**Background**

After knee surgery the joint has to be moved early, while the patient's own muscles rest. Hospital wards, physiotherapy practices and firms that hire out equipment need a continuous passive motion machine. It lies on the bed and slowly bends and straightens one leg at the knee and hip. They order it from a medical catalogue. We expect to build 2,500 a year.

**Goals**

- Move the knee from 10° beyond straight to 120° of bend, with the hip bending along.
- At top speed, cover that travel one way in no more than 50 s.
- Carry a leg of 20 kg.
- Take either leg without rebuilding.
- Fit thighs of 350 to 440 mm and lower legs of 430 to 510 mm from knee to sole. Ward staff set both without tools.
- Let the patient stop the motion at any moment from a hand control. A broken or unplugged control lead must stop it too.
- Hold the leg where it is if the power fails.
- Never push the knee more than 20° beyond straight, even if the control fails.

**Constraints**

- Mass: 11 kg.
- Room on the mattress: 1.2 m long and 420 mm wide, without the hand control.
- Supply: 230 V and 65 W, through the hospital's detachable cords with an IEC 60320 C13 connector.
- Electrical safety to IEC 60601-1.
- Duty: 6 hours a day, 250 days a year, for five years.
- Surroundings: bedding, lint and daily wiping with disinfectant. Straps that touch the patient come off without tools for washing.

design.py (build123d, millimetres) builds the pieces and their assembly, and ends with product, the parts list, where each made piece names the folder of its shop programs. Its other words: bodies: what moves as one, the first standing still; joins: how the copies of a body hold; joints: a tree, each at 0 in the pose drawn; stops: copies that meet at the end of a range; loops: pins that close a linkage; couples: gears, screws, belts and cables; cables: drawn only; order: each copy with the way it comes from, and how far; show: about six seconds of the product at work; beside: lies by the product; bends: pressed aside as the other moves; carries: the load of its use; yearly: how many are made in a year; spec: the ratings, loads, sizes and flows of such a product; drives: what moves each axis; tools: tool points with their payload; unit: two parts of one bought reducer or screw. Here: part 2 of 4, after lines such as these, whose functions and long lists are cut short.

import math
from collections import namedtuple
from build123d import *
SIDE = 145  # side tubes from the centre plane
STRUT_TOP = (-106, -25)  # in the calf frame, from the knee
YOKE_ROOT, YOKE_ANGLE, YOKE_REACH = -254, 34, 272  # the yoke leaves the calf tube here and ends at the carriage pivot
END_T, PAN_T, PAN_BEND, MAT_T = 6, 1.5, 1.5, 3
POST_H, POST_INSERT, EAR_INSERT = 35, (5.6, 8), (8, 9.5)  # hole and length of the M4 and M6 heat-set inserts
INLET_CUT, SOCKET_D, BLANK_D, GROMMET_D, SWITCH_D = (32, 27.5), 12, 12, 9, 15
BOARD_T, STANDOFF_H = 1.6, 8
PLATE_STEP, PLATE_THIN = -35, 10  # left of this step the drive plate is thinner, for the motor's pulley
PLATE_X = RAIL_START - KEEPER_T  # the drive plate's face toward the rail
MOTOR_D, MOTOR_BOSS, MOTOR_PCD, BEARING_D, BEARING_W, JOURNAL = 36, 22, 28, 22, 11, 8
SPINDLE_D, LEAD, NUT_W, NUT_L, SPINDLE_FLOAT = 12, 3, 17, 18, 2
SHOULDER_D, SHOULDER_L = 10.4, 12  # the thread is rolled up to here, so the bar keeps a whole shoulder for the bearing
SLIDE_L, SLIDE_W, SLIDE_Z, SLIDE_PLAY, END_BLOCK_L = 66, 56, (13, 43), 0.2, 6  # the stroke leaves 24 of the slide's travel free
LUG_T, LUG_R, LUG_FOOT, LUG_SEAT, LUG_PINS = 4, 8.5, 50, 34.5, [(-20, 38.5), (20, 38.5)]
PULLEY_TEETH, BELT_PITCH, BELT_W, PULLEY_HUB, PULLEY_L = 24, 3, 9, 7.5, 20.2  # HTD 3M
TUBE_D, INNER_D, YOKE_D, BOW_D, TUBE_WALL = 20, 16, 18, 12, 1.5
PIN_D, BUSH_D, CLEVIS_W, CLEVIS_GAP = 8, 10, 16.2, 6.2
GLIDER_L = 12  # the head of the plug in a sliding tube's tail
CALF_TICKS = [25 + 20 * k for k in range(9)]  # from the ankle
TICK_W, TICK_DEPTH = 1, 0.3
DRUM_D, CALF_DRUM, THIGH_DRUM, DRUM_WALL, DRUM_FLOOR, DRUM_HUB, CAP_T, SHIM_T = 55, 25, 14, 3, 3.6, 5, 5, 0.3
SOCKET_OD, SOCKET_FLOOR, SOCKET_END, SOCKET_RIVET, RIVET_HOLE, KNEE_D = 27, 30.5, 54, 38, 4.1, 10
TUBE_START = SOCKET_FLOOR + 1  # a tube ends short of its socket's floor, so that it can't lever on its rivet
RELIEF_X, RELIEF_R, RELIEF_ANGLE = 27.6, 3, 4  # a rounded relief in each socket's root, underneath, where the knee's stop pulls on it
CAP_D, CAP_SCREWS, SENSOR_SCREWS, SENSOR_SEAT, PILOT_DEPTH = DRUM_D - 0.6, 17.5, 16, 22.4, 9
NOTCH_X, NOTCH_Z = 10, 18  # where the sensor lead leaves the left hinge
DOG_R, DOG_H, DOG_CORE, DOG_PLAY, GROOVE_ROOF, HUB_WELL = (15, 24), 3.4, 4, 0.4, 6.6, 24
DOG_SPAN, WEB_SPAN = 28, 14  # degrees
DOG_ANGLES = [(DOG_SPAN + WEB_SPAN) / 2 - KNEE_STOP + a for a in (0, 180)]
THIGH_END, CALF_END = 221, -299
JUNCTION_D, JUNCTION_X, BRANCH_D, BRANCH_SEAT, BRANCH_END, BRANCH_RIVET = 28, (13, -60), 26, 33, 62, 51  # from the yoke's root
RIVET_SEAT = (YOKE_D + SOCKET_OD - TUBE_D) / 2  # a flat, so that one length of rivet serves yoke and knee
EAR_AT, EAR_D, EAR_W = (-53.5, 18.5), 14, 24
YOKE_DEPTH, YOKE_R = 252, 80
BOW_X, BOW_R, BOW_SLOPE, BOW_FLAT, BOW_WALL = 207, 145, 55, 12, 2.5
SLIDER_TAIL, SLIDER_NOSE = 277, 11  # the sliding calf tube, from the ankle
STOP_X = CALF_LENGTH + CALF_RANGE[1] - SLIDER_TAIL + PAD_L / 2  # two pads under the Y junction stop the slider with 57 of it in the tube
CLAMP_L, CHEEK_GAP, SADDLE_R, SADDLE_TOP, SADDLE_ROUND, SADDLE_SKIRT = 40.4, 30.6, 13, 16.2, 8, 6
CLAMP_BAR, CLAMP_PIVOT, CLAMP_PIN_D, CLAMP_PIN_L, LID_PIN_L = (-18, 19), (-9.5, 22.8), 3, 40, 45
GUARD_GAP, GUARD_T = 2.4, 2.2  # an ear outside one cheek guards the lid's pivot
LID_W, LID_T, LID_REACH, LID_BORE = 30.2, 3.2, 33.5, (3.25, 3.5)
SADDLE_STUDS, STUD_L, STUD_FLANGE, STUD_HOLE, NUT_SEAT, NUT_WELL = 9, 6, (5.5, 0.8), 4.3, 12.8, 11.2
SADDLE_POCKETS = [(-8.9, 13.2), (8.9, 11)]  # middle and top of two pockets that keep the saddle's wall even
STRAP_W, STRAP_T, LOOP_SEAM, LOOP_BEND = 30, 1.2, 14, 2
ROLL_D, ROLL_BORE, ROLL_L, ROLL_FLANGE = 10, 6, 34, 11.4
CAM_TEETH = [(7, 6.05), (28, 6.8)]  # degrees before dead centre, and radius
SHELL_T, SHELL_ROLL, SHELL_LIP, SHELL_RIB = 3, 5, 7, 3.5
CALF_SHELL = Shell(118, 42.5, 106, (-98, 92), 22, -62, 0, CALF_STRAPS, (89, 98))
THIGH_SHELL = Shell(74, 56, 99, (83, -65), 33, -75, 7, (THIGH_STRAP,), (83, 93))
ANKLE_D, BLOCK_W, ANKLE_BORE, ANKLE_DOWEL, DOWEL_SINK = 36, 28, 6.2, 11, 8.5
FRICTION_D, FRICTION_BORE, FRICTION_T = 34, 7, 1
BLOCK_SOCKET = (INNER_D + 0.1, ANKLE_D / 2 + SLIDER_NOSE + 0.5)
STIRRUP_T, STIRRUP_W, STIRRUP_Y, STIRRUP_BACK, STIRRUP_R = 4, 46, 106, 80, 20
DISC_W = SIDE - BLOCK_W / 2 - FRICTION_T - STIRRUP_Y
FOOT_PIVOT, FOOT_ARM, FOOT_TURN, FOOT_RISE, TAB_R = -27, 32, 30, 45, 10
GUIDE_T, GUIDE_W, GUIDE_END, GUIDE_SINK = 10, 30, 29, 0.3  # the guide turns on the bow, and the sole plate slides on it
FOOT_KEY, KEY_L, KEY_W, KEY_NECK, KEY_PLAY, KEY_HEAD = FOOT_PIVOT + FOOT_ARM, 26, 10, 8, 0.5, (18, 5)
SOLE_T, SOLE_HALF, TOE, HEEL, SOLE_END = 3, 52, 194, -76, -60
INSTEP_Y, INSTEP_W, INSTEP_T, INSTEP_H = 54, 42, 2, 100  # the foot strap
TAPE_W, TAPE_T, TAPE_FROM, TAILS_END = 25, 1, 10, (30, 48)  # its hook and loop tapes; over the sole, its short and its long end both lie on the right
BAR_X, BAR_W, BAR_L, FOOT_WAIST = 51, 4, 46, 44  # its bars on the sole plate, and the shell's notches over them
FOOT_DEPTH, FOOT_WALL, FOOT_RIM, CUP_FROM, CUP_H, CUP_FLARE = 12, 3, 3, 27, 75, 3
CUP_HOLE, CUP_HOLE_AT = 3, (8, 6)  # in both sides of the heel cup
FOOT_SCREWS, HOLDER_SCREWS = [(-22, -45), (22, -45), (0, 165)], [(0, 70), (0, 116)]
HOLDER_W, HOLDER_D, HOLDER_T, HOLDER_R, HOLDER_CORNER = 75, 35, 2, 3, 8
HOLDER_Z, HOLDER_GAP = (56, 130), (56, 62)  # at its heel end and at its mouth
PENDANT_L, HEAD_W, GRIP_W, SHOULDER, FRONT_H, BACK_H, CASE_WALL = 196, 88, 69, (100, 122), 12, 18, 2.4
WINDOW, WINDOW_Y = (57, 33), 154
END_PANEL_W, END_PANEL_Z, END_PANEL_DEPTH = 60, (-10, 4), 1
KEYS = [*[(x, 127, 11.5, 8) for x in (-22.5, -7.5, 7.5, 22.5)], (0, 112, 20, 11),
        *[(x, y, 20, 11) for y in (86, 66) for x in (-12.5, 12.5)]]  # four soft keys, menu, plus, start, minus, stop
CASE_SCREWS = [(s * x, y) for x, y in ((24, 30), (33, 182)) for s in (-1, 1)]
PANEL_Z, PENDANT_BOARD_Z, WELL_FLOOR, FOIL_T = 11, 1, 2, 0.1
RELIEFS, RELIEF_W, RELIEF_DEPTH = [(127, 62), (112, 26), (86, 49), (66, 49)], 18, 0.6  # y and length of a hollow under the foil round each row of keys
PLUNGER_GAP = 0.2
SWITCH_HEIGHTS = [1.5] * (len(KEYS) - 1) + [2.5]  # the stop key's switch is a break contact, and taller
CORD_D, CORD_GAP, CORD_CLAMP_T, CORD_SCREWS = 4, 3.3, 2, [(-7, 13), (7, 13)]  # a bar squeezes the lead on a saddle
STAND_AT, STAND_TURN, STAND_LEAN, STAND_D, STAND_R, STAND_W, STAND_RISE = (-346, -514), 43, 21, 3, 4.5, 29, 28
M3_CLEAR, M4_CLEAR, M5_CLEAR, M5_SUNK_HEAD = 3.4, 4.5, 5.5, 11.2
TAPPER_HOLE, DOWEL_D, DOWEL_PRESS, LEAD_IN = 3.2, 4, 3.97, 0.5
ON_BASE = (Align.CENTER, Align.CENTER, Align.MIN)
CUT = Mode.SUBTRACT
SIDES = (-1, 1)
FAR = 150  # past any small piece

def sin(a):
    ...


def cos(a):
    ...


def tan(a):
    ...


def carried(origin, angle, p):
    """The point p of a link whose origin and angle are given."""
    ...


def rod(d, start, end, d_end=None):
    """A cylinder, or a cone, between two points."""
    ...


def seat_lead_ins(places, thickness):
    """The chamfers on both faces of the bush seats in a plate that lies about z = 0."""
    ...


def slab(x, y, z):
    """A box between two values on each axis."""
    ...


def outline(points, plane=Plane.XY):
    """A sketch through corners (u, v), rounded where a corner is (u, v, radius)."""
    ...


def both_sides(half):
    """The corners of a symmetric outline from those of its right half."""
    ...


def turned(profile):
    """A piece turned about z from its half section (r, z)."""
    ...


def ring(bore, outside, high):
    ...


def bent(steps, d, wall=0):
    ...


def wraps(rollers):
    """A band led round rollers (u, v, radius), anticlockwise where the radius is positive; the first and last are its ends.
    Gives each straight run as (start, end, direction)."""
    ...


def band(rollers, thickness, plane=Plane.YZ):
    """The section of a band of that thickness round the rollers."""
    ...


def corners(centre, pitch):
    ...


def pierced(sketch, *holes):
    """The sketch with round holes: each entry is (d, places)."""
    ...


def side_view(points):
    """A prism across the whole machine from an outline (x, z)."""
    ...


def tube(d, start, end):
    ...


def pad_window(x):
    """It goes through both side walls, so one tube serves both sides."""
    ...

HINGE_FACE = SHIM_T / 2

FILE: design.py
def hinge_half(deep, floor):
    """z is the knee's axis, the socket points along x, +y is down. Two halves, face to face, make a hinge."""
    face, r = HINGE_FACE, DRUM_D / 2
    relief = outline([(0, face), (RELIEF_X, face, RELIEF_R), (RELIEF_X + 0.5, -SOCKET_OD), (0, -SOCKET_OD)], Plane.XZ)
    with BuildPart() as half:
        add(rod(SOCKET_OD, (0, 0, 0), (SOCKET_END, 0, 0)))
        chamfer(half.edges().sort_by(Axis.X)[-1], 0.6)
        add(rod(DRUM_D + 0.6, (0, 0, face), (0, 0, -SOCKET_OD), DRUM_D + 1.6), mode=CUT)  # the other half turns here
        add(Rot(0, 0, -RELIEF_ANGLE) * Solid.extrude(relief, (0, SOCKET_OD, 0)), mode=CUT)
        add(rod(DRUM_D, (0, 0, face), (0, 0, deep), CAP_D))
        add(rod(2 * (r - DRUM_WALL) - 0.6, (0, 0, floor), (0, 0, deep), 2 * (r - DRUM_WALL)), mode=CUT)
        add(rod(HUB_WELL - 0.2, (0, 0, DRUM_FLOOR), (0, 0, GROOVE_ROOF), HUB_WELL), mode=CUT)
        add(rod(16.4, (0, 0, DRUM_FLOOR), (0, 0, DRUM_HUB), 16))
        add(rod(KNEE_D, (0, 0, -1), (0, 0, deep)), mode=CUT)
        for s in SIDES:  # bosses for the cover
            add(rod(6.6, (s * CAP_SCREWS, 0, DRUM_FLOOR), (s * CAP_SCREWS, 0, deep), 6))
            add(rod(2.4, (s * CAP_SCREWS, 0, deep - PILOT_DEPTH), (s * CAP_SCREWS, 0, deep), 2.6), mode=CUT)
        add([socket_bore(floor), socket_rivet_hole()], mode=CUT)
    return half.part


def socket_bore(floor):
    """The tube's seat, and a window from it into the drum, over the drum's floor, which keeps the wall even."""
    window = rod(TUBE_D - 0.8, (CAP_SCREWS + 4, 0, 0), (SOCKET_FLOOR, 0, 0), TUBE_D - 0.6) & slab((0, FAR), (-FAR, FAR), (DRUM_FLOOR - 1, FAR))
    window = window.cut(rod(DRUM_D - 0.4, (0, 0, 0), (0, 0, floor + 0.2)))
    return rod(TUBE_D + 0.15, (SOCKET_FLOOR, 0, 0), (SOCKET_END, 0, 0), TUBE_D + 0.58).fuse(window)


def socket_rivet_hole():
    return rod(RIVET_HOLE, (SOCKET_RIVET, 0, 0), (SOCKET_RIVET, FAR, 0))


def lead_notch():
    return Solid.extrude(outline([(NOTCH_X + x, z) for x, z in both_sides([(2, NOTCH_Z - 2), (2.3, CALF_DRUM + 1)])], Plane.XZ), (0, DRUM_D, 0))


def boss_reliefs():
    """The calf hinge's tall bosses are cored from its face."""
    return [rod(3.3, (*at, 0), (*at, top - PILOT_DEPTH), 3) for s in SIDES for at, top in (((s * CAP_SCREWS, 0), CALF_DRUM), ((0, s * SENSOR_SCREWS), SENSOR_SEAT))]


def ring_sector(radii, middle, span, high):
    """It rises from a hinge half's face into the half, with draft."""
    with BuildPart() as sector:
        with BuildSketch(Plane.XY.offset(HINGE_FACE)) as plan:
            Circle(radii[1])
            Circle(radii[0], mode=CUT)
            add(outline([(0, 0), *[carried((0, 0), middle + k * span / 2, (FAR, 0)) for k in (-1, 0, 1)]]), mode=Mode.INTERSECT)
            fillet(plan.vertices(), 0.6)
        extrude(amount=high, taper=1)
    return sector.part


def stop_dogs():
    return [ring_sector(DOG_R, a, DOG_SPAN, DOG_H + HINGE_FACE).mirror(Plane.XY.offset(HINGE_FACE)) for a in DOG_ANGLES]


def dog_cores():
    """Each dog is cored from inside the drum."""
    return [rod(DOG_CORE - 0.2, (*at, SHIM_T), (*at, DRUM_FLOOR), DOG_CORE) for at in (carried((0, 0), a, (sum(DOG_R) / 2, 0)) for a in DOG_ANGLES)]


def stop_grooves():
    return [ring_sector((DOG_R[0] - DOG_PLAY, DOG_R[1] + DOG_PLAY), s * 90, 180 - WEB_SPAN, DOG_H + DOG_PLAY - HINGE_FACE) for s in SIDES]


def make_calf_hinge():
    with BuildPart() as half:
        add([hinge_half(CALF_DRUM, DRUM_FLOOR), *stop_dogs()])
        for s in SIDES:  # bosses for the sensor board
            add(rod(6.6, (0, s * SENSOR_SCREWS, DRUM_FLOOR), (0, s * SENSOR_SCREWS, SENSOR_SEAT), 6))
            add(rod(2.3, (0, s * SENSOR_SCREWS, SENSOR_SEAT - PILOT_DEPTH), (0, s * SENSOR_SCREWS, SENSOR_SEAT), 2.5), mode=CUT)
        add([lead_notch(), *boss_reliefs(), *dog_cores()], mode=CUT)
    return half.part


def make_thigh_hinge():
    with BuildPart() as half:
        add(hinge_half(THIGH_DRUM, GROOVE_ROOF))
        add(stop_grooves(), mode=CUT)
    return half.part


def make_hinge_cover():
    r = CAP_D / 2
    with BuildPart() as cap:
        revolve(outline([(0, CAP_T), (r - 0.15, CAP_T, 1.5), (r, 0), (r - 2.4, 0), (r - 2.6, CAP_T - 2.2), (0, CAP_T - 2.2)], Plane.XZ), Axis.Z)
        for s in SIDES:
            at = (s * CAP_SCREWS, 0)
            add(rod(6.6, (*at, 0), (*at, CAP_T - 1), 7))
            add([rod(3.3, (*at, 0), (*at, CAP_T), 3.2), rod(3, (*at, CAP_T - 1.5), (*at, CAP_T), 6)], mode=CUT)
    return cap.part


SENSOR_BOARD, SENSOR_PLUG, SENSOR_W = (28, 40), (10.6, 0), 12.5


def make_sensor_board():
    with BuildPart() as piece:
        with BuildSketch():
            RectangleRounded(*SENSOR_BOARD, 7)
            with Locations([(0, s * SENSOR_SCREWS) for s in SIDES]):
                Circle(1.6, mode=CUT)
        extrude(amount=BOARD_T)
    return piece.part


def riveted_tube(end):
    """A tube along x from the knee's socket, with the rivet's hole underneath."""
    with BuildPart() as piece:
        add(tube(TUBE_D, TUBE_START, abs(end)))
        add(rod(RIVET_HOLE, (SOCKET_RIVET, 0, 0), (SOCKET_RIVET, 0, -TUBE_D)), mode=CUT)
    return piece.part


def make_calf_tube():
    with BuildPart() as piece:
        add(riveted_tube(CALF_END))
        add(pad_window(STOP_X), mode=CUT)
    return piece.part


def make_thigh_tube():
    return riveted_tube(THIGH_END)


def make_strut_lug():
    """Welded under the calf tube; the origin is the strut's pivot."""
    top = -STRUT_TOP[1] - TUBE_D / 2
    with BuildPart() as lug:
        extrude(pierced(outline([(-LUG_R, top), (-LUG_R, -LUG_R, LUG_R - 0.5), (LUG_R, -LUG_R, LUG_R - 0.5), (LUG_R, top)]), (BUSH_D, [(0, 0)])), LUG_T / 2, both=True)
        add(seat_lead_ins([(0, 0)], LUG_T), mode=CUT)
    return lug.part


def branch(s, across=0):
    """A point of the Y junction, s along the yoke's leg."""
    return (*carried((0, 0), 180 + YOKE_ANGLE, (s, across)), 0)


TUBE_STOP = CALF_END - YOKE_ROOT


def junction_body(*bores):
    start, end = JUNCTION_X
    flat = [branch(BRANCH_RIVET + s * along, out)[:2] for s, along, out in ((-1, 4.5, RIVET_SEAT), (1, 4.5, RIVET_SEAT), (1, 7, BRANCH_D / 2 + 1), (-1, 7, BRANCH_D / 2 + 1))]
    with BuildPart() as piece:
        add(rod(JUNCTION_D, (start, 0, 0), (end, 0, 0)))
        chamfer(piece.edges().filter_by(GeomType.CIRCLE), 0.8)
        add(rod(BRANCH_D, branch(0), branch(BRANCH_END)))
        extrude(outline([(end + 2, -5), (-20, -5), branch(BRANCH_END - 2)[:2], branch(BRANCH_END - 2, 1 - BRANCH_D / 2)[:2]]), 2.2, both=True)
        add([rod(EAR_D, (*EAR_AT, 0), (*EAR_AT, s * EAR_W / 2), EAR_D - 0.4) for s in SIDES])
        extrude(outline([(EAR_AT[0] - 1.5, 3), (EAR_AT[0] + 1.5, 3), (EAR_AT[0] + 1.5, EAR_AT[1]), (EAR_AT[0] - 1.5, EAR_AT[1])]), EAR_W / 2 - 1, both=True, taper=0.6)
        extrude(outline(flat), BRANCH_D / 2, both=True, mode=CUT)
        for name in bores:
            add(junction_bores()[name], mode=CUT)
        add([rod(EAR_INSERT[0] - 0.24, (*EAR_AT, 0), (*EAR_AT, s * EAR_W / 2), EAR_INSERT[0]) for s in SIDES], mode=CUT)  # M6 insert in one ear
        extrude(outline([(TUBE_STOP - 1.5, 0), (TUBE_STOP + 0.1, 0), (TUBE_STOP + 0.1, 30), (TUBE_STOP - 1.5, 30)]), JUNCTION_D, both=True, taper=-0.6, mode=CUT)
    return piece.part


def make_y_junction():
    """x along the calf tube from the yoke's root, y up. Its slit ring clamps the sliding tube."""
    return junction_body("calf tube", "slider", "yoke", "rivet")


def junction_bores():
    start, end = JUNCTION_X
    slit = Solid.extrude(outline([(TUBE_STOP - 1, -1), (TUBE_STOP - 1, 1), (end - 40, 1.6), (end - 40, -1.6)], Plane.XZ), (0, 27, 0))
    flutes = [rod(4.6, (TUBE_STOP, 8 * cos(a), 8 * sin(a)), (end, 8 * cos(a), 8 * sin(a)), 5) for a in (-121, -34, 34, 121, 180)]  # they keep the ring's wall even
    return {"rivet": [rod(RIVET_HOLE, branch(BRANCH_RIVET), branch(BRANCH_RIVET, FAR))],
            "yoke": [rod(YOKE_D + 0.15, branch(BRANCH_SEAT), branch(BRANCH_END), YOKE_D + 0.67), rod(YOKE_D - 2.6, branch(8), branch(BRANCH_SEAT), YOKE_D - 2)],
            "slider": [rod(INNER_D + 0.1, (TUBE_STOP, 0, 0), (end, 0, 0), INNER_D + 0.4), slit, *flutes],
            "calf tube": [rod(TUBE_D + 1.06, (start, 0, 0), (TUBE_STOP, 0, 0), TUBE_D + 0.04)]}


YOKE_LEG = YOKE_DEPTH - YOKE_R - BRANCH_SEAT
YOKE_STEPS = [("FEED", YOKE_LEG), ("BEND", 90, YOKE_R), ("FEED", 2 * (SIDE - YOKE_R)), ("BEND", 90, YOKE_R), ("FEED", YOKE_LEG)]
YOKE_RIVETS = [(BRANCH_RIVET - BRANCH_SEAT, y) for y in (0, 2 * SIDE)]


def make_yoke():
    with BuildPart() as yoke:
        add(bent(YOKE_STEPS, YOKE_D, TUBE_WALL))
        add([rod(RIVET_HOLE, (*at, 0), (*at, -YOKE_D)) for at in YOKE_RIVETS], mode=CUT)
    return yoke.part


CHEEK_T = (CLEVIS_W - CLEVIS_GAP) / 2


def make_yoke_cheek():
    """The origin is the carriage pivot; the yoke's tube crosses on the +x side, parallel to z."""
    reach = YOKE_REACH - YOKE_DEPTH
    with BuildPart() as cheek:
        extrude(pierced(outline([(reach - 3, -LUG_R - 2), (reach - 3, LUG_R + 2), (-LUG_R, LUG_R - 0.5, 7.5), (-LUG_R, 0.5 - LUG_R, 7.5)]),
                        (PIN_D, [(0, 0)]), (YOKE_D, [(reach, 0)])), CHEEK_T / 2, both=True)
    return cheek.part


BOW_LEG = (SIDE - BOW_R * sin(BOW_SLOPE)) / cos(BOW_SLOPE) - TUBE_D / 2
BOW_STEPS = [("FEED", BOW_LEG), ("BEND", 2 * BOW_SLOPE, BOW_R), ("FEED", BOW_LEG)]


def make_thigh_bow():
    """Joins the two thigh tubes under the shell; its ends are pressed flat for the welds."""
    run_out = BOW_FLAT + 1.2 * BOW_D
    flat_w = math.pi * (BOW_D - BOW_WALL) / 2 + BOW_WALL
    with BuildPart() as end:
        with BuildSketch(Plane.YZ, Plane.YZ.offset(BOW_FLAT)):
            SlotOverall(flat_w, 2 * BOW_WALL, rotation=90)
        loft()
        with BuildSketch(Plane.YZ.offset(BOW_FLAT)):
            SlotOverall(flat_w, 2 * BOW_WALL, rotation=90)
        with BuildSketch(Plane.YZ.offset(run_out)):
            SlotOverall(BOW_D + 0.02, BOW_D, rotation=90)
        loft()
        with BuildSketch(Plane.YZ.offset(BOW_FLAT + 0.2)):
            SlotOverall(flat_w - 2 * BOW_WALL, 0.1, rotation=90)
        with BuildSketch(Plane.YZ.offset(run_out)):
            SlotOverall(BOW_D - 2 * BOW_WALL + 0.02, BOW_D - 2 * BOW_WALL, rotation=90)
        loft(mode=CUT)
    middle = Plane((BOW_LEG, BOW_R, 0), z_dir=(cos(BOW_SLOPE), sin(BOW_SLOPE), 0))
    with BuildPart() as bow:
        with Locations((run_out, 0)):
            add(bent([("FEED", BOW_LEG - run_out), BOW_STEPS[1], ("FEED", BOW_LEG - run_out)], BOW_D, BOW_WALL))
        add([end.part, end.part.mirror(middle)])
    return bow.part


def make_calf_slider():
    """The sliding calf tube, from the ankle toward the knee, with the calf length's scale on top."""
    with BuildPart() as piece:
        add(tube(INNER_D, -SLIDER_NOSE, SLIDER_TAIL))
        add(rod(ANKLE_BORE, (0, -INNER_D, 0), (0, INNER_D, 0)), mode=CUT)
        add([slab((x - TICK_W / 2, x + TICK_W / 2), (-INNER_D, INNER_D), (INNER_D / 2 - TICK_DEPTH, INNER_D)) for x in CALF_TICKS], mode=CUT)
    return piece.part

# ================================================================ Strap clamps, straps and shells
def cheek_gap():
    """The drafted room between a strap clamp's cheeks."""
    return side_view(both_sides([(CHEEK_GAP / 2 + 1, -80), (CHEEK_GAP / 2, 0), (CHEEK_GAP / 2 + 1, 80)]))


def saddle_room():
    """The tube's seat, the pockets beside it, and the holes for the studs and their flanges; all open downward."""
    r, (flange, flange_h) = TUBE_D / 2, STUD_FLANGE
    with BuildPart() as room:
        add(rod(TUBE_D, (-FAR, 0, 0), (FAR, 0, 0)))
        extrude(outline(both_sides([(r + 0.35, -TUBE_D), (r, 0)]), Plane.YZ), FAR, both=True)
        for y, top in SADDLE_POCKETS:
            with BuildSketch():
                with Locations((0, y)):
                    RectangleRounded(CHEEK_GAP - 3, 2.1, 0.8)
            extrude(amount=top, taper=1)
        for x in (-SADDLE_STUDS, SADDLE_STUDS):
            add([rod(flange + 0.7, (x, 0, 0), (x, 0, r + flange_h + 0.2)), rod(STUD_HOLE, (x, 0, 0), (x, 0, NUT_SEAT))])
    return room.part


GUARD_Y, GUARD_Z = (CLAMP_PIVOT[0] - 4.5, CLAMP_PIVOT[0] + 6.5), (CLAMP_PIVOT[1] - 6, CLAMP_PIVOT[1] + 4)


def guard_gap():
    """The drafted room between a cheek and its ear."""
    x, floor = CLAMP_L / 2, GUARD_Z[0] + GUARD_T
    return side_view([(x, floor), (x + GUARD_GAP, floor), (x + GUARD_GAP + 1, 80), (x - 1, 80)])


def clamp_pin_holes(side):
    return [rod(CLAMP_PIN_D, (side * CHEEK_GAP / 2, *at), (side * CLAMP_L, *at)) for at in (CLAMP_BAR, CLAMP_PIVOT)]


def make_strap_clamp():
    """x along the tube, y outward. The strap runs over a bar and then between the saddle and the lid's cam."""
    cheek = outline([(-13.4, -SADDLE_SKIRT), (13.4, -SADDLE_SKIRT), (13.4, 22, 3), (-4, 27.2, 10), (-23.5, 27.2, 7), (-23.5, 14, 5), (-13.4, 8, 4)], Plane.YZ.offset(CHEEK_GAP / 2))
    pocket = [(y, z, 0.8) for y, z in ((-11.4, 4.5), (-5, 11.8), (5, 11.8), (11.4, 4.5), (11.4, 20), (0, 23), (0, 15.6), (-11.4, 15.6))]
    with BuildPart() as clamp:
        extrude(cheek, (CLAMP_L - CHEEK_GAP) / 2, taper=1)
        mirror(about=Plane.YZ)
        extrude(outline([(y, z, 1.5) for y, z in zip(GUARD_Y + GUARD_Y[::-1], sorted(2 * GUARD_Z))], Plane.YZ.offset(CLAMP_L / 2)), GUARD_GAP + GUARD_T, taper=1)
        add([cheek_gap(), guard_gap()], mode=CUT)
        with BuildSketch(Plane.YZ):
            add(outline([(-SADDLE_R, 0), (SADDLE_R, 0), (SADDLE_R - 0.3, SADDLE_TOP, SADDLE_ROUND), (0.3 - SADDLE_R, SADDLE_TOP, 1)]))
            Circle(SADDLE_R)
            split(bisect_by=Plane.ZX.offset(-SADDLE_SKIRT))
        extrude(amount=CHEEK_GAP / 2 + 1, both=True)
        with BuildSketch(Plane.XY.offset(NUT_SEAT)):
            SlotCenterToCenter(2 * SADDLE_STUDS, NUT_WELL)
        extrude(amount=SADDLE_TOP - NUT_SEAT, taper=-2, mode=CUT)
        add([saddle_room(), *clamp_pin_holes(-1), *clamp_pin_holes(1)], mode=CUT)
        for s in SIDES:  # a pocket in each cheek
            extrude(outline(pocket, Plane.YZ.offset(s * CLAMP_L / 2)), 2.8, dir=(-s, 0, 0), mode=CUT)
    return clamp.part


def lid_bore(side):
    return rod(LID_BORE[0], (0, 0, 0), (side * LID_W / 2, 0, 0), LID_BORE[1])


def make_clamp_lid():
    """The origin is its pivot. Shut, its teeth bite the strap before dead centre, so the leg's pull draws them in, and the taller one follows.
    Open, it leaves room for a strap's empty loop."""
    (y0, z0), (y1, z1) = [carried((0, 0), ahead - 90, (r, 0)) for ahead, r in CAM_TEETH]
    teeth = [(-0.2, 0), (0.1, z0 + 1), (y0 - 0.2, z0), (y0 + 0.1, z0), (y0 + 0.4, z0 + 0.9), (y1 - 0.2, z1), (y1 + 0.1, z1), (y1 + 0.4, 0)]
    with BuildPart() as lid:
        with BuildSketch():
            with BuildLine():
                Polyline((-LID_W / 2, LID_REACH - 11), (-LID_W / 2, 0), (LID_W / 2, 0), (LID_W / 2, LID_REACH - 11))
                ThreePointArc((LID_W / 2, LID_REACH - 11), (0, LID_REACH), (-LID_W / 2, LID_REACH - 11))
            make_face()
        extrude(amount=LID_T, dir=(0, 0, 1))
        extrude(outline(teeth, Plane.YZ), LID_W / 2, both=True)
        add(rod(2 * LID_T - 0.1, (-LID_W / 2, 0, 0), (LID_W / 2, 0, 0)))
        add([lid_bore(s) for s in SIDES], mode=CUT)
    return lid.part


def strap_rollers(shell, left, right):
    """A strap's way (y, z): from its roll through the left clamp, under the shell, through the right clamp to its other roll.
    Each end is sewn back on itself as a loop."""
    half = STRAP_T / 2

    def side(roll):
        loop = ROLL_D / 2 + half
        way = [(SIDE + CLAMP_BAR[0], CLAMP_BAR[1], -CLAMP_PIN_D / 2 - half), (SIDE + CLAMP_PIVOT[0] - 1, SADDLE_TOP + half + 2.2, 2.2),
               (SIDE + SADDLE_R - SADDLE_ROUND, SADDLE_TOP - SADDLE_ROUND, -SADDLE_ROUND - half),
               *[(SIDE, 0, -SADDLE_R - half)] * (roll[0] - loop < SIDE + SADDLE_R), (*roll, loop)]
        run, seam = wraps(way)[-1][2], STRAP_T + 0.05 - loop
        neck = -math.sqrt((loop + LOOP_BEND + 0.3) ** 2 - (seam + LOOP_BEND) ** 2)
        return [*way, (*carried(roll, run, (neck, seam + LOOP_BEND)), -LOOP_BEND), (*carried(roll, run, (neck - LOOP_SEAM, seam)), 0)]

    under = shell.floor - SHELL_T / cos(shell.tilt) - STRAP_W / 2 * tan(shell.tilt)
    return [*[(-y, z, r) for y, z, r in side(left)[::-1]], (0, under + shell.radius + SHELL_T, shell.radius + SHELL_T + half), *side(right)]


# with the places (out, up) of the left and the right roll
STRAPS = {"knee": (CALF_SHELL, (186, 2), (165, -112)), "ankle": (CALF_SHELL, (187, -57), (165, -96)), "thigh": (THIGH_SHELL, (152, -38), (152, -38))}


def strap(name):
    with BuildPart() as piece:
        extrude(band(strap_rollers(*STRAPS[name]), STRAP_T), STRAP_W / 2, both=True)
    return piece.part


def make_upper_calf_strap():
    return strap("knee")


def make_lower_calf_strap():
    return strap("ankle")


def make_thigh_strap():
    return strap("thigh")


def roll_bore(side):
    return rod(ROLL_BORE - 0.5, (0, 0, 0), (0, 0, side * ROLL_L / 2), ROLL_BORE)


def make_strap_roll():
    """A bobbin that keeps a strap from running out of its clamp. Its flanges keep it in the strap's loop, which opens to 12 when it is
    pulled round; with the roll pushed out, the strap draws through the clamp and the shell."""
    neck, end = STRAP_W / 2 + 0.2, ROLL_L / 2
    flange = [(ROLL_D / 2, neck), (ROLL_FLANGE / 2, neck + 0.4), (ROLL_FLANGE / 2, end - 1), (ROLL_D / 2 + 0.1, end), (0, end)]
    with BuildPart() as roll:
        add(turned([*[(r, -z) for r, z in flange[::-1]], *flange]))
        add([roll_bore(s) for s in SIDES], mode=CUT)
    return roll.part


def shell_rollers(shell):
    """The middle of a shell's wall (y, z): a round trough that rolls over into a flange and a lip on each side."""
    radius, top = shell.radius + SHELL_T / 2, shell.deep - SHELL_T / 2
    y = math.sqrt((radius + SHELL_ROLL) ** 2 - (shell.radius - top + SHELL_ROLL) ** 2) + 0.1
    right = [(y, top - SHELL_ROLL, -SHELL_ROLL), (shell.half - 5, top - 3, -3), (shell.half - 0.8, top - SHELL_LIP - 2, 0)]
    return [*[(-u, v, r) for u, v, r in right[::-1]], (0, shell.radius, radius), *right]


def strap_slots(shell):
    middle, (inner, outer) = sum(shell.straps) / len(shell.straps), shell.slot
    with BuildSketch() as slots:
        with Locations([(x - middle + (shell.deep - 6) * tan(shell.tilt), s * (inner + outer) / 2) for x in shell.straps for s in SIDES]):
            RectangleRounded(STRAP_W + 2 + 10 * tan(shell.tilt), outer - inner, 1)
    return extrude(slots.sketch, shell.deep + 1, mode=Mode.PRIVATE)


def shell_plan(shell):
    """Seen from above; the end toward the knee is scalloped."""
    (far, near), edge = shell.ends, shell.half + 1
    with BuildSketch() as plan:
        with BuildLine():
            Polyline((near, edge), (far, edge), (far, -edge), (near, -edge))
            ThreePointArc((near, -edge), (near - math.copysign(shell.scallop, near), 0), (near, edge))
        make_face()
        fillet(plan.vertices(), 6)
    return plan.sketch


def strap_ribs(shell):
    """Ribs under the trough keep each strap in its place, and fade out toward the flanges; none stands in the scallop."""
    middle, gap, r = sum(shell.straps) / len(shell.straps), STRAP_W / 2 + 2 + 16 * tan(shell.tilt), 0.75 * shell.radius
    rim = turned([(r - 6, -1), (r, -0.6, 0.4), (r, 0.6, 0.4), (r - 6, 1)])
    rib = (place((0, 0, r - SHELL_T - SHELL_RIB), (1, 0, 0)) * rim).cut(rod(2 * shell.radius + SHELL_T, (-2, 0, shell.radius), (2, 0, shell.radius)))
    places, near = [x - middle + s * gap for x in shell.straps for s in SIDES], shell.ends[1]
    return [Pos(x, 0, 0) * rib for x in places if abs(x - near) > shell.scallop]


def leg_shell(shell):
    with BuildPart() as piece:
        extrude(band(shell_rollers(shell), SHELL_T), 200, both=True)
        add([slab((-200, 200), (s * (shell.half - 7), s * 200), (0, shell.deep - SHELL_LIP)) for s in SIDES], mode=CUT)
        extrude(shell_plan(shell), 99, both=True, mode=Mode.INTERSECT)
        add(strap_slots(shell), mode=CUT)
        add(strap_ribs(shell))
    return piece.part


def make_calf_shell():
    return leg_shell(CALF_SHELL)


def make_thigh_shell():
    return leg_shell(THIGH_SHELL)


# ================================================================ Foot unit
def spool(length, bore):
    r, end = ANKLE_D / 2, length / 2
    return [(bore / 2, -end), (r - 0.8, -end), (r, 0.8 - end), (r, end - 0.8), (r - 0.8, end), (bore / 2, end)]


def make_ankle_block():
    with BuildPart() as block:
        add(turned(spool(BLOCK_W, ANKLE_BORE)))
        add(rod(BLOCK_SOCKET[0], (ANKLE_D / 2 - BLOCK_SOCKET[1], 0, 0), (ANKLE_D, 0, 0)), mode=CUT)
    return block.part


def make_ankle_disc():
    """Tapped M6; the ankle bolt draws it tight to the bow."""
    with BuildPart() as disc:
        add(turned(spool(DISC_W, 6)))
        add(rod(DOWEL_PRESS, (ANKLE_DOWEL, 0, -DISC_W / 2), (ANKLE_DOWEL, 0, DOWEL_SINK - DISC_W / 2)), mode=CUT)
    return disc.part


def make_friction_washer():
    return ring(FRICTION_BORE, FRICTION_D, FRICTION_T)


STIRRUP_FLAT = STIRRUP_Y - STIRRUP_T - STIRRUP_R  # half the flat back
STIRRUP_ARM = STIRRUP_BACK - STIRRUP_T - STIRRUP_R  # from the bend to the ankle's axis


def stirrup_back():
    """(across, toward the toes): a tab for the foot's pivot, and a curved slot for the wing screw."""
    edge = STIRRUP_W / 2
    shape = outline(both_sides([(14, FOOT_PIVOT - TAB_R, TAB_R), (26, -edge, TAB_R), (STIRRUP_FLAT, -edge), (STIRRUP_FLAT, edge)]))
    with BuildSketch() as back:
        add(pierced(shape, (PIN_D, [(0, FOOT_PIVOT)])))
        with BuildLine(mode=Mode.PRIVATE):
            arc = CenterArc((0, FOOT_PIVOT), FOOT_ARM, 90 - FOOT_TURN, 2 * FOOT_TURN)
        SlotArc(arc, 6.4, mode=CUT)
    return back.sketch


def stirrup_arm():
    """(from the bend, toward the toes)"""
    edge = STIRRUP_W / 2
    with BuildSketch() as arm:
        with BuildLine():
            Polyline((STIRRUP_ARM, edge), (0, edge), (0, -edge), (STIRRUP_ARM, -edge))
            ThreePointArc((STIRRUP_ARM, -edge), (STIRRUP_ARM + edge, 0), (STIRRUP_ARM, edge))
        make_face()
    return pierced(arm.sketch, (6.4, [(STIRRUP_ARM, 0)]), (DOWEL_D, [(STIRRUP_ARM, -ANKLE_DOWEL)]))


def make_ankle_bow():
    """x across, y toward the toes, z = 0 on the outside of its back."""
    with BuildPart() as bow:
        extrude(stirrup_back(), STIRRUP_T, dir=(0, 0, 1))
        for s in SIDES:
            edge = outline(both_sides([(STIRRUP_W / 2, 0), (STIRRUP_W / 2, STIRRUP_T)]), Plane.YZ.offset(s * STIRRUP_FLAT))
            revolve(edge, Axis((s * STIRRUP_FLAT, 0, STIRRUP_T + STIRRUP_R), (0, -s, 0)), 90)
            extrude(Plane((s * STIRRUP_Y, 0, STIRRUP_T + STIRRUP_R), x_dir=(0, 0, 1), z_dir=(-1, 0, 0)) * stirrup_arm(), STIRRUP_T, dir=(-s, 0, 0))
    return bow.part


def foot_plan(right, toe):
    """A symmetric outline whose toe end is an arc."""
    with BuildSketch() as plan:
        add(outline(both_sides(right)))
        with BuildLine():
            tip = ThreePointArc(right[-1], (0, toe), (-right[-1][0], right[-1][1]))
            Line(tip @ 1, tip @ 0)
        make_face()
        fillet([plan.vertices().sort_by_distance((s * right[-1][0], right[-1][1], 0))[0] for s in SIDES], 9)
    return plan.face() if plan.face().normal_at().Z > 0 else -plan.face()


def key_slot(travel):
    """The room for the foot key."""
    with BuildSketch() as slot:
        with Locations((0, FOOT_KEY - travel / 2)):
            RectangleRounded(KEY_W + KEY_PLAY, KEY_L + travel + KEY_PLAY, 0.5)
    return slot.sketch


GUIDE_COUNTERSINK = M5_SUNK_HEAD + 2 * GUIDE_SINK


def guide_plan():
    with BuildSketch() as plan:
        add(outline(both_sides([(GUIDE_W / 2, FOOT_PIVOT - TAB_R, TAB_R), (GUIDE_W / 2, GUIDE_END, TAB_R)])))
        add(key_slot(0), mode=CUT)
    return plan.sketch


def make_foot_guide():
    """x across, y toward the toes, z = 0 under the sole plate."""
    with BuildPart() as guide:
        extrude(guide_plan(), GUIDE_T, dir=(0, 0, -1))
        with Locations((0, FOOT_PIVOT)):
            CounterSinkHole(M5_CLEAR / 2, GUIDE_COUNTERSINK / 2, counter_sink_angle=90)
    return guide.part


def key_section():
    (wide, high), neck = KEY_HEAD, KEY_W / 2
    return outline(both_sides([(neck, -KEY_NECK, 0.5), (neck, SOLE_T), (wide / 2, SOLE_T, 0.5), (wide / 2, SOLE_T + high, 1)]))


def make_foot_key():
    """A T-nut, tapped M6. It keys the sole plate to the guide, and the wing screw draws both tight to the bow."""
    with BuildPart() as key:
        extrude(Plane.YZ * key_section(), KEY_L / 2, both=True)
        Hole(3)
    return key.part


NOTCH = (INSTEP_Y - BAR_L / 2 - 1, INSTEP_Y + BAR_L / 2 + 2)


def make_sole_plate():
    """x across, y toward the toes. The middle slot sets the foot's height; the bars beside the outer two take the foot strap."""
    edge = BAR_X + BAR_W / 2
    shape = foot_plan([(30, SOLE_END, 20), (edge, -12, 40), (edge, NOTCH[1]), (SOLE_HALF + 5, TOE - 22)], TOE - 3)
    with BuildPart() as plate:
        with BuildSketch():
            add(pierced(shape, (TAPPER_HOLE, FOOT_SCREWS + HOLDER_SCREWS)))
            add(key_slot(FOOT_RISE), mode=CUT)
            with Locations([(s * (BAR_X - BAR_W), INSTEP_Y) for s in SIDES]):
                SlotOverall(BAR_L, BAR_W, rotation=90, mode=CUT)
        extrude(amount=SOLE_T)
    return plate.part


def sole_plan(inset):
    """The flat part of the foot shell, that far inside its skin, notched for the foot strap."""
    half, waist, start, end = SOLE_HALF - inset, FOOT_WAIST - inset, NOTCH[0] - inset, NOTCH[1] + inset
    return foot_plan([(half - 2.2, -20), (half - 2.2, start), (waist, start), (waist, end), (half + 2, end + 3), (half + 9, TOE - 19 - inset * 0.6)], TOE - inset)


def sole_body(inset, top):
    return Solid.extrude_taper(sole_plan(inset), (0, 0, top), 2)


def sole_rims():
    """A low rim along each side, from the notch to the toe's corner."""
    start, end, top = NOTCH[1] + 3, TOE - 22, FOOT_DEPTH + FOOT_RIM
    side = outline([(start, FOOT_DEPTH - 1), (end, FOOT_DEPTH - 1), (end - 4, top, 2), (start + 4, top, 2)], Plane.YZ.offset(-FAR))
    between = Solid.extrude_taper(sole_plan(FOOT_WALL + 1).moved(Pos(0, 0, FOOT_DEPTH - 1)), (0, 0, FOOT_RIM + 2), -20)
    return (sole_body(0, top) & Solid.extrude(side, (2 * FAR, 0, 0))).cut(between)


def cup_body(inset, floor, edge):
    """The heel cup, that far inside its skin; it opens toward the toes."""
    body = extrude(cup_plan(inset, floor), CUP_H + 12 - floor, taper=-CUP_FLARE, mode=Mode.PRIVATE)
    return body.fillet(edge, [e for e in body.edges().group_by(Axis.Z)[0] if e.center().Y < CUP_FROM + 30]) if edge else body


def under_rim(drop):
    """All that lies that far under the cup's slanted rim."""
    corner = [(CUP_FROM + 2, FOOT_DEPTH - drop), (HEEL + 12, CUP_H - drop), (HEEL - 40, CUP_H + 4 - drop), (HEEL - 40, -5), (CUP_FROM + 2, -5)]
    return Solid.extrude(outline(corner, Plane.YZ.offset(-99)), (198, 0, 0))


def cup_plan(inset, z=0):
    half = SOLE_HALF - 2 - inset
    return outline(both_sides([(half, HEEL + 3 + inset, half - 4), (half, CUP_FROM + 40)]), Plane.XY.offset(z))


def foot_hollow():
    heel = Solid.extrude_taper(cup_plan(FOOT_WALL - 0.4), (0, 0, FOOT_DEPTH - FOOT_WALL), 1) & slab((-FAR, FAR), (-FAR, CUP_FROM - 2), (0, FAR))
    return sole_body(FOOT_WALL, FOOT_DEPTH - FOOT_WALL).fuse(heel).clean()


def foot_moulding():
    """x across, y toward the toes, z = 0 on the sole plate."""
    with BuildPart() as shell:
        add(cup_body(0, 0, 0) & under_rim(0))
        add((cup_body(-5, 0, 0) & under_rim(0) & slab((-99, 99), (-199, CUP_FROM - 8), (0, 199))).cut(under_rim(5)))
        add([sole_body(0, FOOT_DEPTH), sole_rims()])
        add(cup_body(FOOT_WALL - 0.6, FOOT_DEPTH, 2.5), mode=CUT)
        add(foot_hollow(), mode=CUT)
        extrude(outline([(SOLE_END, 0), (HEEL, FOOT_DEPTH - 1), (HEEL, 0)], Plane.YZ), FAR, both=True, mode=CUT)  # the heel is bevelled, to clear the rail
        for at in FOOT_SCREWS + HOLDER_SCREWS:
            add(rod(6.2, (*at, 0), (*at, FOOT_DEPTH - 1), 6.6))
            add(rod(2.4, (*at, 0), (*at, FOOT_DEPTH - FOOT_WALL), 2.2), mode=CUT)
    return shell.part


def make_foot_shell():
    with BuildPart() as shell:
        add(foot_moulding())
        add([rod(CUP_HOLE, (s * FOOT_WAIST, *CUP_HOLE_AT), (s * FAR, *CUP_HOLE_AT)) for s in SIDES], mode=CUT)
    return shell.part


BAR_WRAP = math.hypot(BAR_W, SOLE_T) / 2 + INSTEP_T / 2 - 0.1
INSTEP_R = BAR_X - BAR_WRAP
INSTEP_Z = INSTEP_H - INSTEP_R  # the centre of its arch
# Over the arch lie the loop tape, the hook tape and the strap's long end
LOOP_R = INSTEP_R + (INSTEP_T + TAPE_T) / 2
HOOK_TAPE_R = LOOP_R + TAPE_T
TAIL_R = HOOK_TAPE_R + (TAPE_T + INSTEP_T) / 2
ROUND_THE_BAR = [(BAR_X, SOLE_T / 2, BAR_WRAP), (TAIL_R + BAR_WRAP, SOLE_T / 2 + 2 * BAR_WRAP - 0.4, -BAR_WRAP)]
INSTEP_WAY = [(-TAIL_R, TAILS_END[0], 0), *[(-y, z, r) for y, z, r in ROUND_THE_BAR[::-1]], (0, INSTEP_Z, -INSTEP_R), *ROUND_THE_BAR, (0, INSTEP_Z, TAIL_R), (-TAIL_R, TAILS_END[1], 0)]
LOOP_WAY, HOOK_WAY = ([(-r, end, 0), (0, INSTEP_Z, -r), (r, end, 0)] for r, end in ((LOOP_R, TAPE_FROM), (HOOK_TAPE_R, TAILS_END[1])))
TAB_L = TAILS_END[0] - TAPE_FROM


def make_foot_strap():
    """It arches over the instep; +y is left. Each end goes round a bar of the sole plate and hooks onto the arch: the short one stays,
    the long one comes back over the instep and sets the strap to the foot."""
    with BuildPart() as piece:
        extrude(band(INSTEP_WAY, INSTEP_T), INSTEP_W / 2, both=True)
    return piece.part


def tape(way):
    with BuildPart() as piece:
        extrude(band(way, TAPE_T), TAPE_W / 2, both=True)
    return piece.part


def make_loop_tape():
    """Sewn on the outside of the foot strap's arch."""
    return tape(LOOP_WAY)


def make_hook_tape():
    """Sewn under the foot strap's long end."""
    return tape(HOOK_WAY)


def make_hook_tab():
    """Sewn under the foot strap's short end"""
    with BuildPart() as tab:
        Box(TAB_L, TAPE_W, TAPE_T, align=ON_BASE)
    return tab.part


HOLDER_FLAT, HOLDER_SIDE = HOLDER_W / 2 - HOLDER_T - HOLDER_R, (HOLDER_T + HOLDER_R, HOLDER_D - HOLDER_T - HOLDER_R)  # where its bends start
HOLDER_HALF = [*[(HOLDER_FLAT, z, HOLDER_R + HOLDER_T / 2) for z in HOLDER_SIDE], (HOLDER_GAP[0] / 2, HOLDER_D - HOLDER_T / 2, 0)]
HOLDER_WAY = [*[(-y, z, r) for y, z, r in HOLDER_HALF[::-1]], *HOLDER_HALF]
HOLDER_LIP = HOLDER_Z[0] + HOLDER_CORNER  # where its lips start
HOLDER_SINK = 6.2


def make_pendant_holder():
    """x toward the toes, z away from the sole plate; the pendant's grip drops into it. In deep flexion its open back passes over the rail."""
    (heel, mouth), top = HOLDER_Z, HOLDER_SIDE[1]
    side = outline([(heel, 0), (mouth, 0), (mouth, HOLDER_D), (HOLDER_LIP, HOLDER_D), (HOLDER_LIP, top), (heel, top, HOLDER_CORNER - 0.5)], Plane.XZ)
    opening = [(HOLDER_LIP, HOLDER_GAP[0] / 2), (mouth, HOLDER_GAP[1] / 2)]
    with BuildPart() as holder:
        extrude(band(HOLDER_WAY, HOLDER_T, Plane.YZ.offset(heel)), mouth - heel, dir=(1, 0, 0))
        extrude(side, HOLDER_W, both=True, mode=Mode.INTERSECT)
        extrude(outline([*opening, *[(x, -y) for x, y in opening[::-1]]], Plane.XY.offset(top)), HOLDER_D, mode=CUT)
        with Locations([(x, 0, HOLDER_T) for _, x in HOLDER_SCREWS]):
            CounterSinkHole(TAPPER_HOLE / 2, HOLDER_SINK / 2, counter_sink_angle=90)
    return holder.part


# ================================================================ Pendant
def pendant_corners(inset):
    shift = inset * 0.2
    return both_sides([(GRIP_W / 2 - inset, inset, 10 - inset), (GRIP_W / 2 - inset, SHOULDER[0] + shift, 30 + inset), (HEAD_W / 2 - inset, SHOULDER[1] + shift, 14 - inset),
                       (HEAD_W / 2 - inset, PENDANT_L - inset, 11 - inset)])


def pendant_plan(inset, z=0):
    return outline(pendant_corners(inset), Plane.XY.offset(z))


def case_body(inset, high, edge):
    body = extrude(pendant_plan(inset), abs(high), dir=(0, 0, math.copysign(1, high)), taper=2, mode=Mode.PRIVATE)
    return body.fillet(edge, body.edges().group_by(Axis.Z)[-(high > 0)])


def end_panel(high):
    """The head's sunk panel, from the case's parting line to that height."""
    plan = outline(both_sides([(END_PANEL_W / 2, PENDANT_L - END_PANEL_DEPTH), (END_PANEL_W / 2, PENDANT_L + 5)]))
    return extrude(plan, abs(high), dir=(0, 0, math.copysign(1, high)), taper=1, mode=Mode.PRIVATE)


def key_sketch(play, z):
    with BuildSketch(Plane.XY.offset(z)) as keys:
        for x, y, wide, high in KEYS:
            with Locations((x, y)):
                Ellipse(wide / 2 + play, high / 2 + play)
    return keys.sketch


PANEL_BACK, PANEL_INSET = PANEL_Z - 2, 6
FOIL_INSET = PANEL_INSET + 0.3
LEAD_Z = -6  # where the lead enters the back
CORD_SEAT = LEAD_Z + CORD_GAP / 2


def make_pendant_front():
    with BuildPart() as front:
        add(case_body(0, FRONT_H, 2.5))
        add([case_body(CASE_WALL, PANEL_BACK, 1), end_panel(END_PANEL_Z[1])], mode=CUT)
        extrude(pendant_plan(PANEL_INSET, PANEL_Z), 2, taper=-10, mode=CUT)
        for at in CASE_SCREWS:
            add(rod(6, (*at, PENDANT_BOARD_Z + BOARD_T), (*at, PANEL_BACK + 1), 6.3))
            add(rod(2.4, (*at, PENDANT_BOARD_Z), (*at, PANEL_BACK + 0.4), 2.2), mode=CUT)
        with BuildSketch(Plane.XY.offset(PANEL_Z - RELIEF_DEPTH)):
            for y, long in RELIEFS:
                with Locations((0, y)):
                    SlotOverall(long, RELIEF_W)
        extrude(amount=RELIEF_DEPTH, mode=CUT)
        extrude(key_sketch(0.3, PANEL_BACK - 1), 4, mode=CUT)
        with Locations((0, WINDOW_Y, PANEL_Z)):
            Box(*WINDOW, 6, mode=CUT)
    return front.part


def make_front_foil():
    """Clear and self-adhesive; it lies in the front's recess, and seals the window and the keys. It has no adhesive over the hollows
    round the keys, and gives their 0.45 of travel to about 2 N of a fingertip; the switch takes 2 N more."""
    with BuildPart() as foil:
        extrude(pendant_plan(FOIL_INSET), FOIL_T)
    return foil.part


def lead_hole():
    return rod(GROMMET_D, (0, -FAR, LEAD_Z), (0, 4, LEAD_Z))


def make_pendant_back():
    seat = PENDANT_BOARD_Z - WELL_FLOOR
    with BuildPart() as back:
        add(case_body(0, -BACK_H, 6))
        add([case_body(CASE_WALL, CASE_WALL - BACK_H, 4), end_panel(END_PANEL_Z[0])], mode=CUT)
        for at in CASE_SCREWS:  # screw wells, which also carry the board
            add(rod(10.4, (*at, 1 - BACK_H), (*at, PENDANT_BOARD_Z), 9.4))
            add([rod(6.8, (*at, -BACK_H - 1), (*at, seat), 6.1), rod(3.2, (*at, seat), (*at, PENDANT_BOARD_Z))], mode=CUT)
        add(rod(4.4, (0, 97, 1 - BACK_H), (0, 97, PENDANT_BOARD_Z), 3.6))  # post under the keys
        for at in CORD_SCREWS:
            add(rod(6.8, (*at, 1 - BACK_H), (*at, CORD_SEAT), 6.4))
        with BuildSketch(Plane.XY.offset(CORD_SEAT - CORD_GAP)):  # the saddle between them
            with Locations((0, CORD_SCREWS[0][1])):
                Rectangle(2 * CORD_SCREWS[1][0], 1.8)
        extrude(amount=1 - BACK_H - CORD_SEAT + CORD_GAP, taper=-1)
        add([rod(2.2, (*at, CORD_SEAT - 9), (*at, CORD_SEAT), 2.4) for at in CORD_SCREWS], mode=CUT)
        add(lead_hole(), mode=CUT)
    return back.part


def make_cord_clamp():
    with BuildPart() as bar:
        with BuildSketch():
            SlotCenterToCenter(2 * CORD_SCREWS[1][0], 8)
            with Locations([(x, 0) for x, _ in CORD_SCREWS]):
                Circle(TAPPER_HOLE / 2, mode=CUT)
        extrude(amount=CORD_CLAMP_T)
    return bar.part


def make_keypad():
    """One silicone mat; each key ends under the foil, and has a plunger that ends just over its switch."""
    with BuildPart() as pad:
        extrude(outline(both_sides([(27, 56, 3), (27, 104), (32, 116), (32, 133.5, 2)]), Plane.XY.offset(PANEL_BACK - 1)), 1)
        extrude(key_sketch(0, PANEL_BACK), PANEL_Z - PANEL_BACK)
        add([rod(3, (x, y, PENDANT_BOARD_Z + BOARD_T + high + PLUNGER_GAP), (x, y, PANEL_BACK - 1), 3.6) for (x, y, _, _), high in zip(KEYS, SWITCH_HEIGHTS)])
        add([rod(3.4, (s * x, y, PENDANT_BOARD_Z + BOARD_T), (s * x, y, PANEL_BACK - 1), 4) for x, y in ((24.5, 59), (24.5, 96), (29, 118)) for s in SIDES])  # feet
    return pad.part


def pendant_board_plan():
    return outline(both_sides([(30, 22, 3), (30, 104, 3), (39, 124, 3), (39, 189, 5)]))


def make_pendant_board():
    with BuildPart() as piece:
        extrude(pierced(pendant_board_plan(), (3.2, CASE_SCREWS)), BOARD_T)
    return piece.part


# The wire stand in which the pendant leans: a cradle, and a leg welded behind it.
STAND_BACK, STAND_FRONT, STAND_TOP, STAND_HOOK = -BACK_H - STAND_D / 2, FRONT_H + STAND_D / 2 + 0.5, 104, 74
CRADLE_HALF = [("FEED", STAND_TOP + STAND_D / 2 - STAND_R), ("BEND", 90, STAND_R), ("FEED", STAND_FRONT - STAND_BACK - 4 * STAND_R), ("TURN", 180), ("BEND", 90, STAND_R),
               ("FEED", STAND_RISE - STAND_D - 2 * STAND_R), ("TURN", 180), ("BEND", 180, STAND_R), ("FEED", STAND_RISE + STAND_HOOK - STAND_D / 2 - 2 * STAND_R)]
CRADLE_STEPS = [*CRADLE_HALF, ("TURN", 90), ("BEND", 90, STAND_R), ("FEED", STAND_W - 2 * STAND_R), ("BEND", 90, STAND_R), ("TURN", 270), *CRADLE_HALF[::-1]]
LEG_W, LEG_TOP, TIE_L, TIE_Z = 88, 98, 93, 12
FOOT_CENTRE = STAND_R + STAND_D / 2  # of the cradle's two hairpins, over the floor
LEG_L = FOOT_CENTRE + carried((0, 0), -STAND_LEAN, (STAND_FRONT - STAND_BACK - STAND_R + STAND_D, STAND_RISE - FOOT_CENTRE + LEG_TOP))[1]
LEG_STEPS = [("FEED", LEG_L - STAND_R), ("BEND", 90, STAND_R), ("FEED", LEG_W - 2 * STAND_R), ("BEND", 90, STAND_R), ("FEED", LEG_L - STAND_R)]


def make_stand_cradle():
    return bent(CRADLE_STEPS, STAND_D)


def make_stand_leg():
    return bent(LEG_STEPS, STAND_D)


def make_stand_tie():
    with BuildPart() as tie:
        Cylinder(STAND_D / 2, TIE_L)
    return tie.part


# ================================================================ Bought parts
def screw(d, length, head, key):
    """head: its corners (r, z) from the shank outward; key: the hexagon socket across flats."""
    top = head[-1][1]
    with BuildPart() as piece:
        add(turned([(0, -length), (0.4 * d, -length), (d / 2, 0.1 * d - length), *head, (0, top)]))
        with BuildSketch(Plane.XY.offset(top)):
            RegularPolygon(key / 2, 6, major_radius=False)
        extrude(amount=-0.38 * d, mode=CUT)
    return piece.part


def countersunk(d, length, head):
    return screw(d, length, [(d / 2, (d - head) / 2), (head / 2, 0)], 0.6 * d)


def domed(d, length, head, high):
    return screw(d, length, [(d / 2, 0), (head / 2, 0), (head / 2, 0.9 * high, 0.72 * high), (0.36 * d, high)], 0.55 * d)


def cap_screw(d, length, head):
    return screw(d, length, [(d / 2, 0), (head / 2, 0), (head / 2, d, 0.3)], 0.8 * d)


def tapping_screw(length):
    return screw(2.9, length, [(1.45, 0), (2.75, 0), (2.75, 2.4, 1)], 1.8)


def hexagon(across, high, bore):
    with BuildPart() as piece:
        with BuildSketch():
            RegularPolygon(across / 2, 6, major_radius=False)
            Circle(bore / 2, mode=CUT)
        extrude(amount=high)
    return piece.part


def heat_set_insert(d, hole, length, head=()):
    """Knurled, and 0.7 larger than its hole; it is drawn as it has melted in"""
    return turned([(d / 2, -length), (hole / 2 + 0.02 - 0.01 * length, -length), (hole / 2 + 0.02, 0), *head, (d / 2, head[-1][1] if head else 0)])

def make_cover_post():
    with BuildPart() as post:
        add(hexagon(7, POST_H, 4))
        add(rod(4, (0, 0, 9), (0, 0, POST_H + 6)))
    return post.part


def circlip(groove, outside, thick):
    with BuildPart() as clip:
        add(ring(groove, outside, thick))
        add(slab((-1, 1), (0, outside), (0, thick)), mode=CUT)
    return clip.part


def plain_pin(d, length):
    """A dowel, stud or set screw; it stands on z = 0, or hangs from it if the length is negative."""
    return turned([(0, 0), (d / 2, 0), (d / 2, length), (0, length)])


def knurled_pin(length):
    """Solid, with a straight knurl at z = 0, which is drawn as it has bitten in"""
    r, knurl = CLAMP_PIN_D / 2, 4.4
    return turned([(0, 0), (r + 0.04, 0), (r + 0.04, knurl), (r - 0.02, knurl + 0.1), (r - 0.02, length - 0.4), (r - 0.4, length), (0, length)])


def make_saddle_stud():
    """As welded on a tube that runs along x, under z = 0."""
    flange, high = STUD_FLANGE
    with BuildPart() as stud:
        add(turned([(0, -1), (flange / 2, -1), (flange / 2, high), (2, high), (2, STUD_L - 0.4), (1.6, STUD_L), (0, STUD_L)]))
        add(rod(TUBE_D, (-flange, 0, -TUBE_D / 2), (flange, 0, -TUBE_D / 2)), mode=CUT)
    return stud.part


def spring_pin(length):
    with BuildPart() as pin:
        add(turned([(0.9, 0), (1.25, 0), (1.54, 0.6), (1.54, length - 0.6), (1.25, length), (0.9, length)]))
        add(slab((-0.15, 0.15), (0, 2), (0, length)), mode=CUT)
    return pin.part


def make_bush():
    return turned([(4.02, 0.7), (4.3, 1), (7.5, 1), (7.5, 0), (BUSH_D / 2 + 0.03, 0), (BUSH_D / 2 + 0.03, -4), (BUSH_D / 2 - 0.2, -4.5), (4.02, -4.5)])


def make_rivet():
    """A blind rivet as set."""
    grip = (SOCKET_OD - TUBE_D) / 2 + TUBE_WALL
    return turned([(1.2, 1.4), (2.6, 1.3), (4, 0.5), (4, 0), (2, 0), (2, -grip - 0.25), (2.8, -grip - 1.1), (2.1, -grip - 3.5), (0, -grip - 3.5), (0, 0), (1.2, 0)])


def make_glider():
    return turned([(4, -GLIDER_L), (7.8, -GLIDER_L), (8.4, 0.6 - GLIDER_L), (8.4, 0), (6.55, 0), (6.55, 11), (6, 12), (4, 12)])


def make_tube_plug():
    return turned([(0, 3), (10, 3, 1.5), (10, 0), (8.52, 0), (8.52, -9), (8, -10), (6.5, -10), (6.5, 0), (0, 0)])


def knob(d, high, hub, stud=0):
    """A ribbed hand knob with a ring groove in its face; it has an M6 stud, or else an M6 hole."""
    with BuildPart() as piece:
        add(turned([(0, 0), (hub / 2, 0), (hub / 2, 3.5), (d / 2, 4, 1), (d / 2, high, 2), (0.29 * d, high), (0.28 * d, high - 0.8), (0.26 * d, high - 0.8), (0.25 * d, high - 0.2), (0, high - 0.2)]))
        with BuildSketch():
            with PolarLocations(d / 2, 30):
                Rectangle(1.1, 1.1, rotation=45)
        extrude(amount=high, mode=CUT)
        add(rod(6, (0, 0, 0), (0, 0, -stud if stud else high - 2.5)), mode=Mode.ADD if stud else CUT)
    return piece.part


def make_wing_screw():
    with BuildPart() as piece:
        add(turned([(0, -16), (3, -16), (3, 0), (9, 0), (8, 6), (0, 6)]))
        extrude(outline(both_sides([(8, 2), (18, 3, 2), (17, 10, 4), (5, 10)]), Plane.XZ), 3.5, both=True)
    return piece.part


def make_gearbox():
    with BuildPart() as box:
        add([rod(MOTOR_D, (0, 0, 0), (0, 0, -33)), rod(MOTOR_BOSS, (0, 0, 0), (0, 0, 2.5))])
        add(rod(JOURNAL + 0.1, (0, 0, -8), (0, 0, 3)), mode=CUT)
        add([rod(3, (*at, 0), (*at, -7)) for at in corners((0, 0), (MOTOR_PCD * cos(45),) * 2)], mode=CUT)
    return box.part


MOTOR_END = -104


def make_motor():
    """With the cap of its Hall encoder."""
    with BuildPart() as can:
        add(turned([(0, -33), (17.9, -33), (17.9, -90), (17, -90), (17, MOTOR_END, 1.5), (0, MOTOR_END)]))
        add([slab((s * 11, s * 11.6), (-2, 2), (MOTOR_END - 3, MOTOR_END)) for s in SIDES])
    return can.part


def make_motor_shaft():
    with BuildPart() as shaft:
        add(rod(JOURNAL - 0.02, (0, 0, -8), (0, 0, 20)))
        add(slab((3, 5), (-4, 4), (5, 20)), mode=CUT)
    return shaft.part


PULLEY_SET = PLATE_THIN + 1  # from the drive plate's face to the hub of the motor's pulley
PULLEY_MIDDLE = (PULLEY_HUB + PULLEY_L) / 2
BELT_AT = PULLEY_SET + PULLEY_MIDDLE
SPINDLE_END = BELT_AT + PULLEY_MIDDLE  # the spindle's pulley has its hub outward
SPINDLE_L = -END_T - END_BLOCK_L - 1 - SPINDLE_FLOAT - PLATE_X  # its tail floats in the bush, whose flange is 1 thick


def make_spindle():
    """Rolled Tr12x3 screw; z runs toward the nose, from the bearing's shoulder. Groove to DIN 471 8 x 0.8."""
    r, seat, end, tail = JOURNAL / 2 - 0.01, JOURNAL / 2 + 0.003, SPINDLE_END, -SPINDLE_L - END_BLOCK_L - 1
    with BuildPart() as spindle:
        add(turned([(0, end), (r - 0.5, end), (r, end - 0.5), (r, BEARING_W + 0.9), (3.8, BEARING_W + 0.9), (3.8, BEARING_W), (seat, BEARING_W), (seat, 0),
                    (SHOULDER_D / 2, 0), (SHOULDER_D / 2, -SHOULDER_L), (SPINDLE_D / 2, -SHOULDER_L - LEAD), (SPINDLE_D / 2, -SPINDLE_L), (r - 0.02, -SPINDLE_L),
                    (r - 0.02, tail + 0.5), (r - 0.5, tail), (0, tail)]))
        add(slab((3, 5), (-4, 4), (end - PULLEY_HUB, end)), mode=CUT)
    return spindle.part


def make_spindle_nut():
    with BuildPart() as nut:
        Box(NUT_L, NUT_W, NUT_W)
        chamfer(nut.edges().filter_by(Axis.Z), 2)
        add(rod(SPINDLE_D + 0.1, (-NUT_L, 0, 0), (NUT_L, 0, 0)), mode=CUT)
    return nut.part


PITCH_R = PULLEY_TEETH * BELT_PITCH / (2 * math.pi)
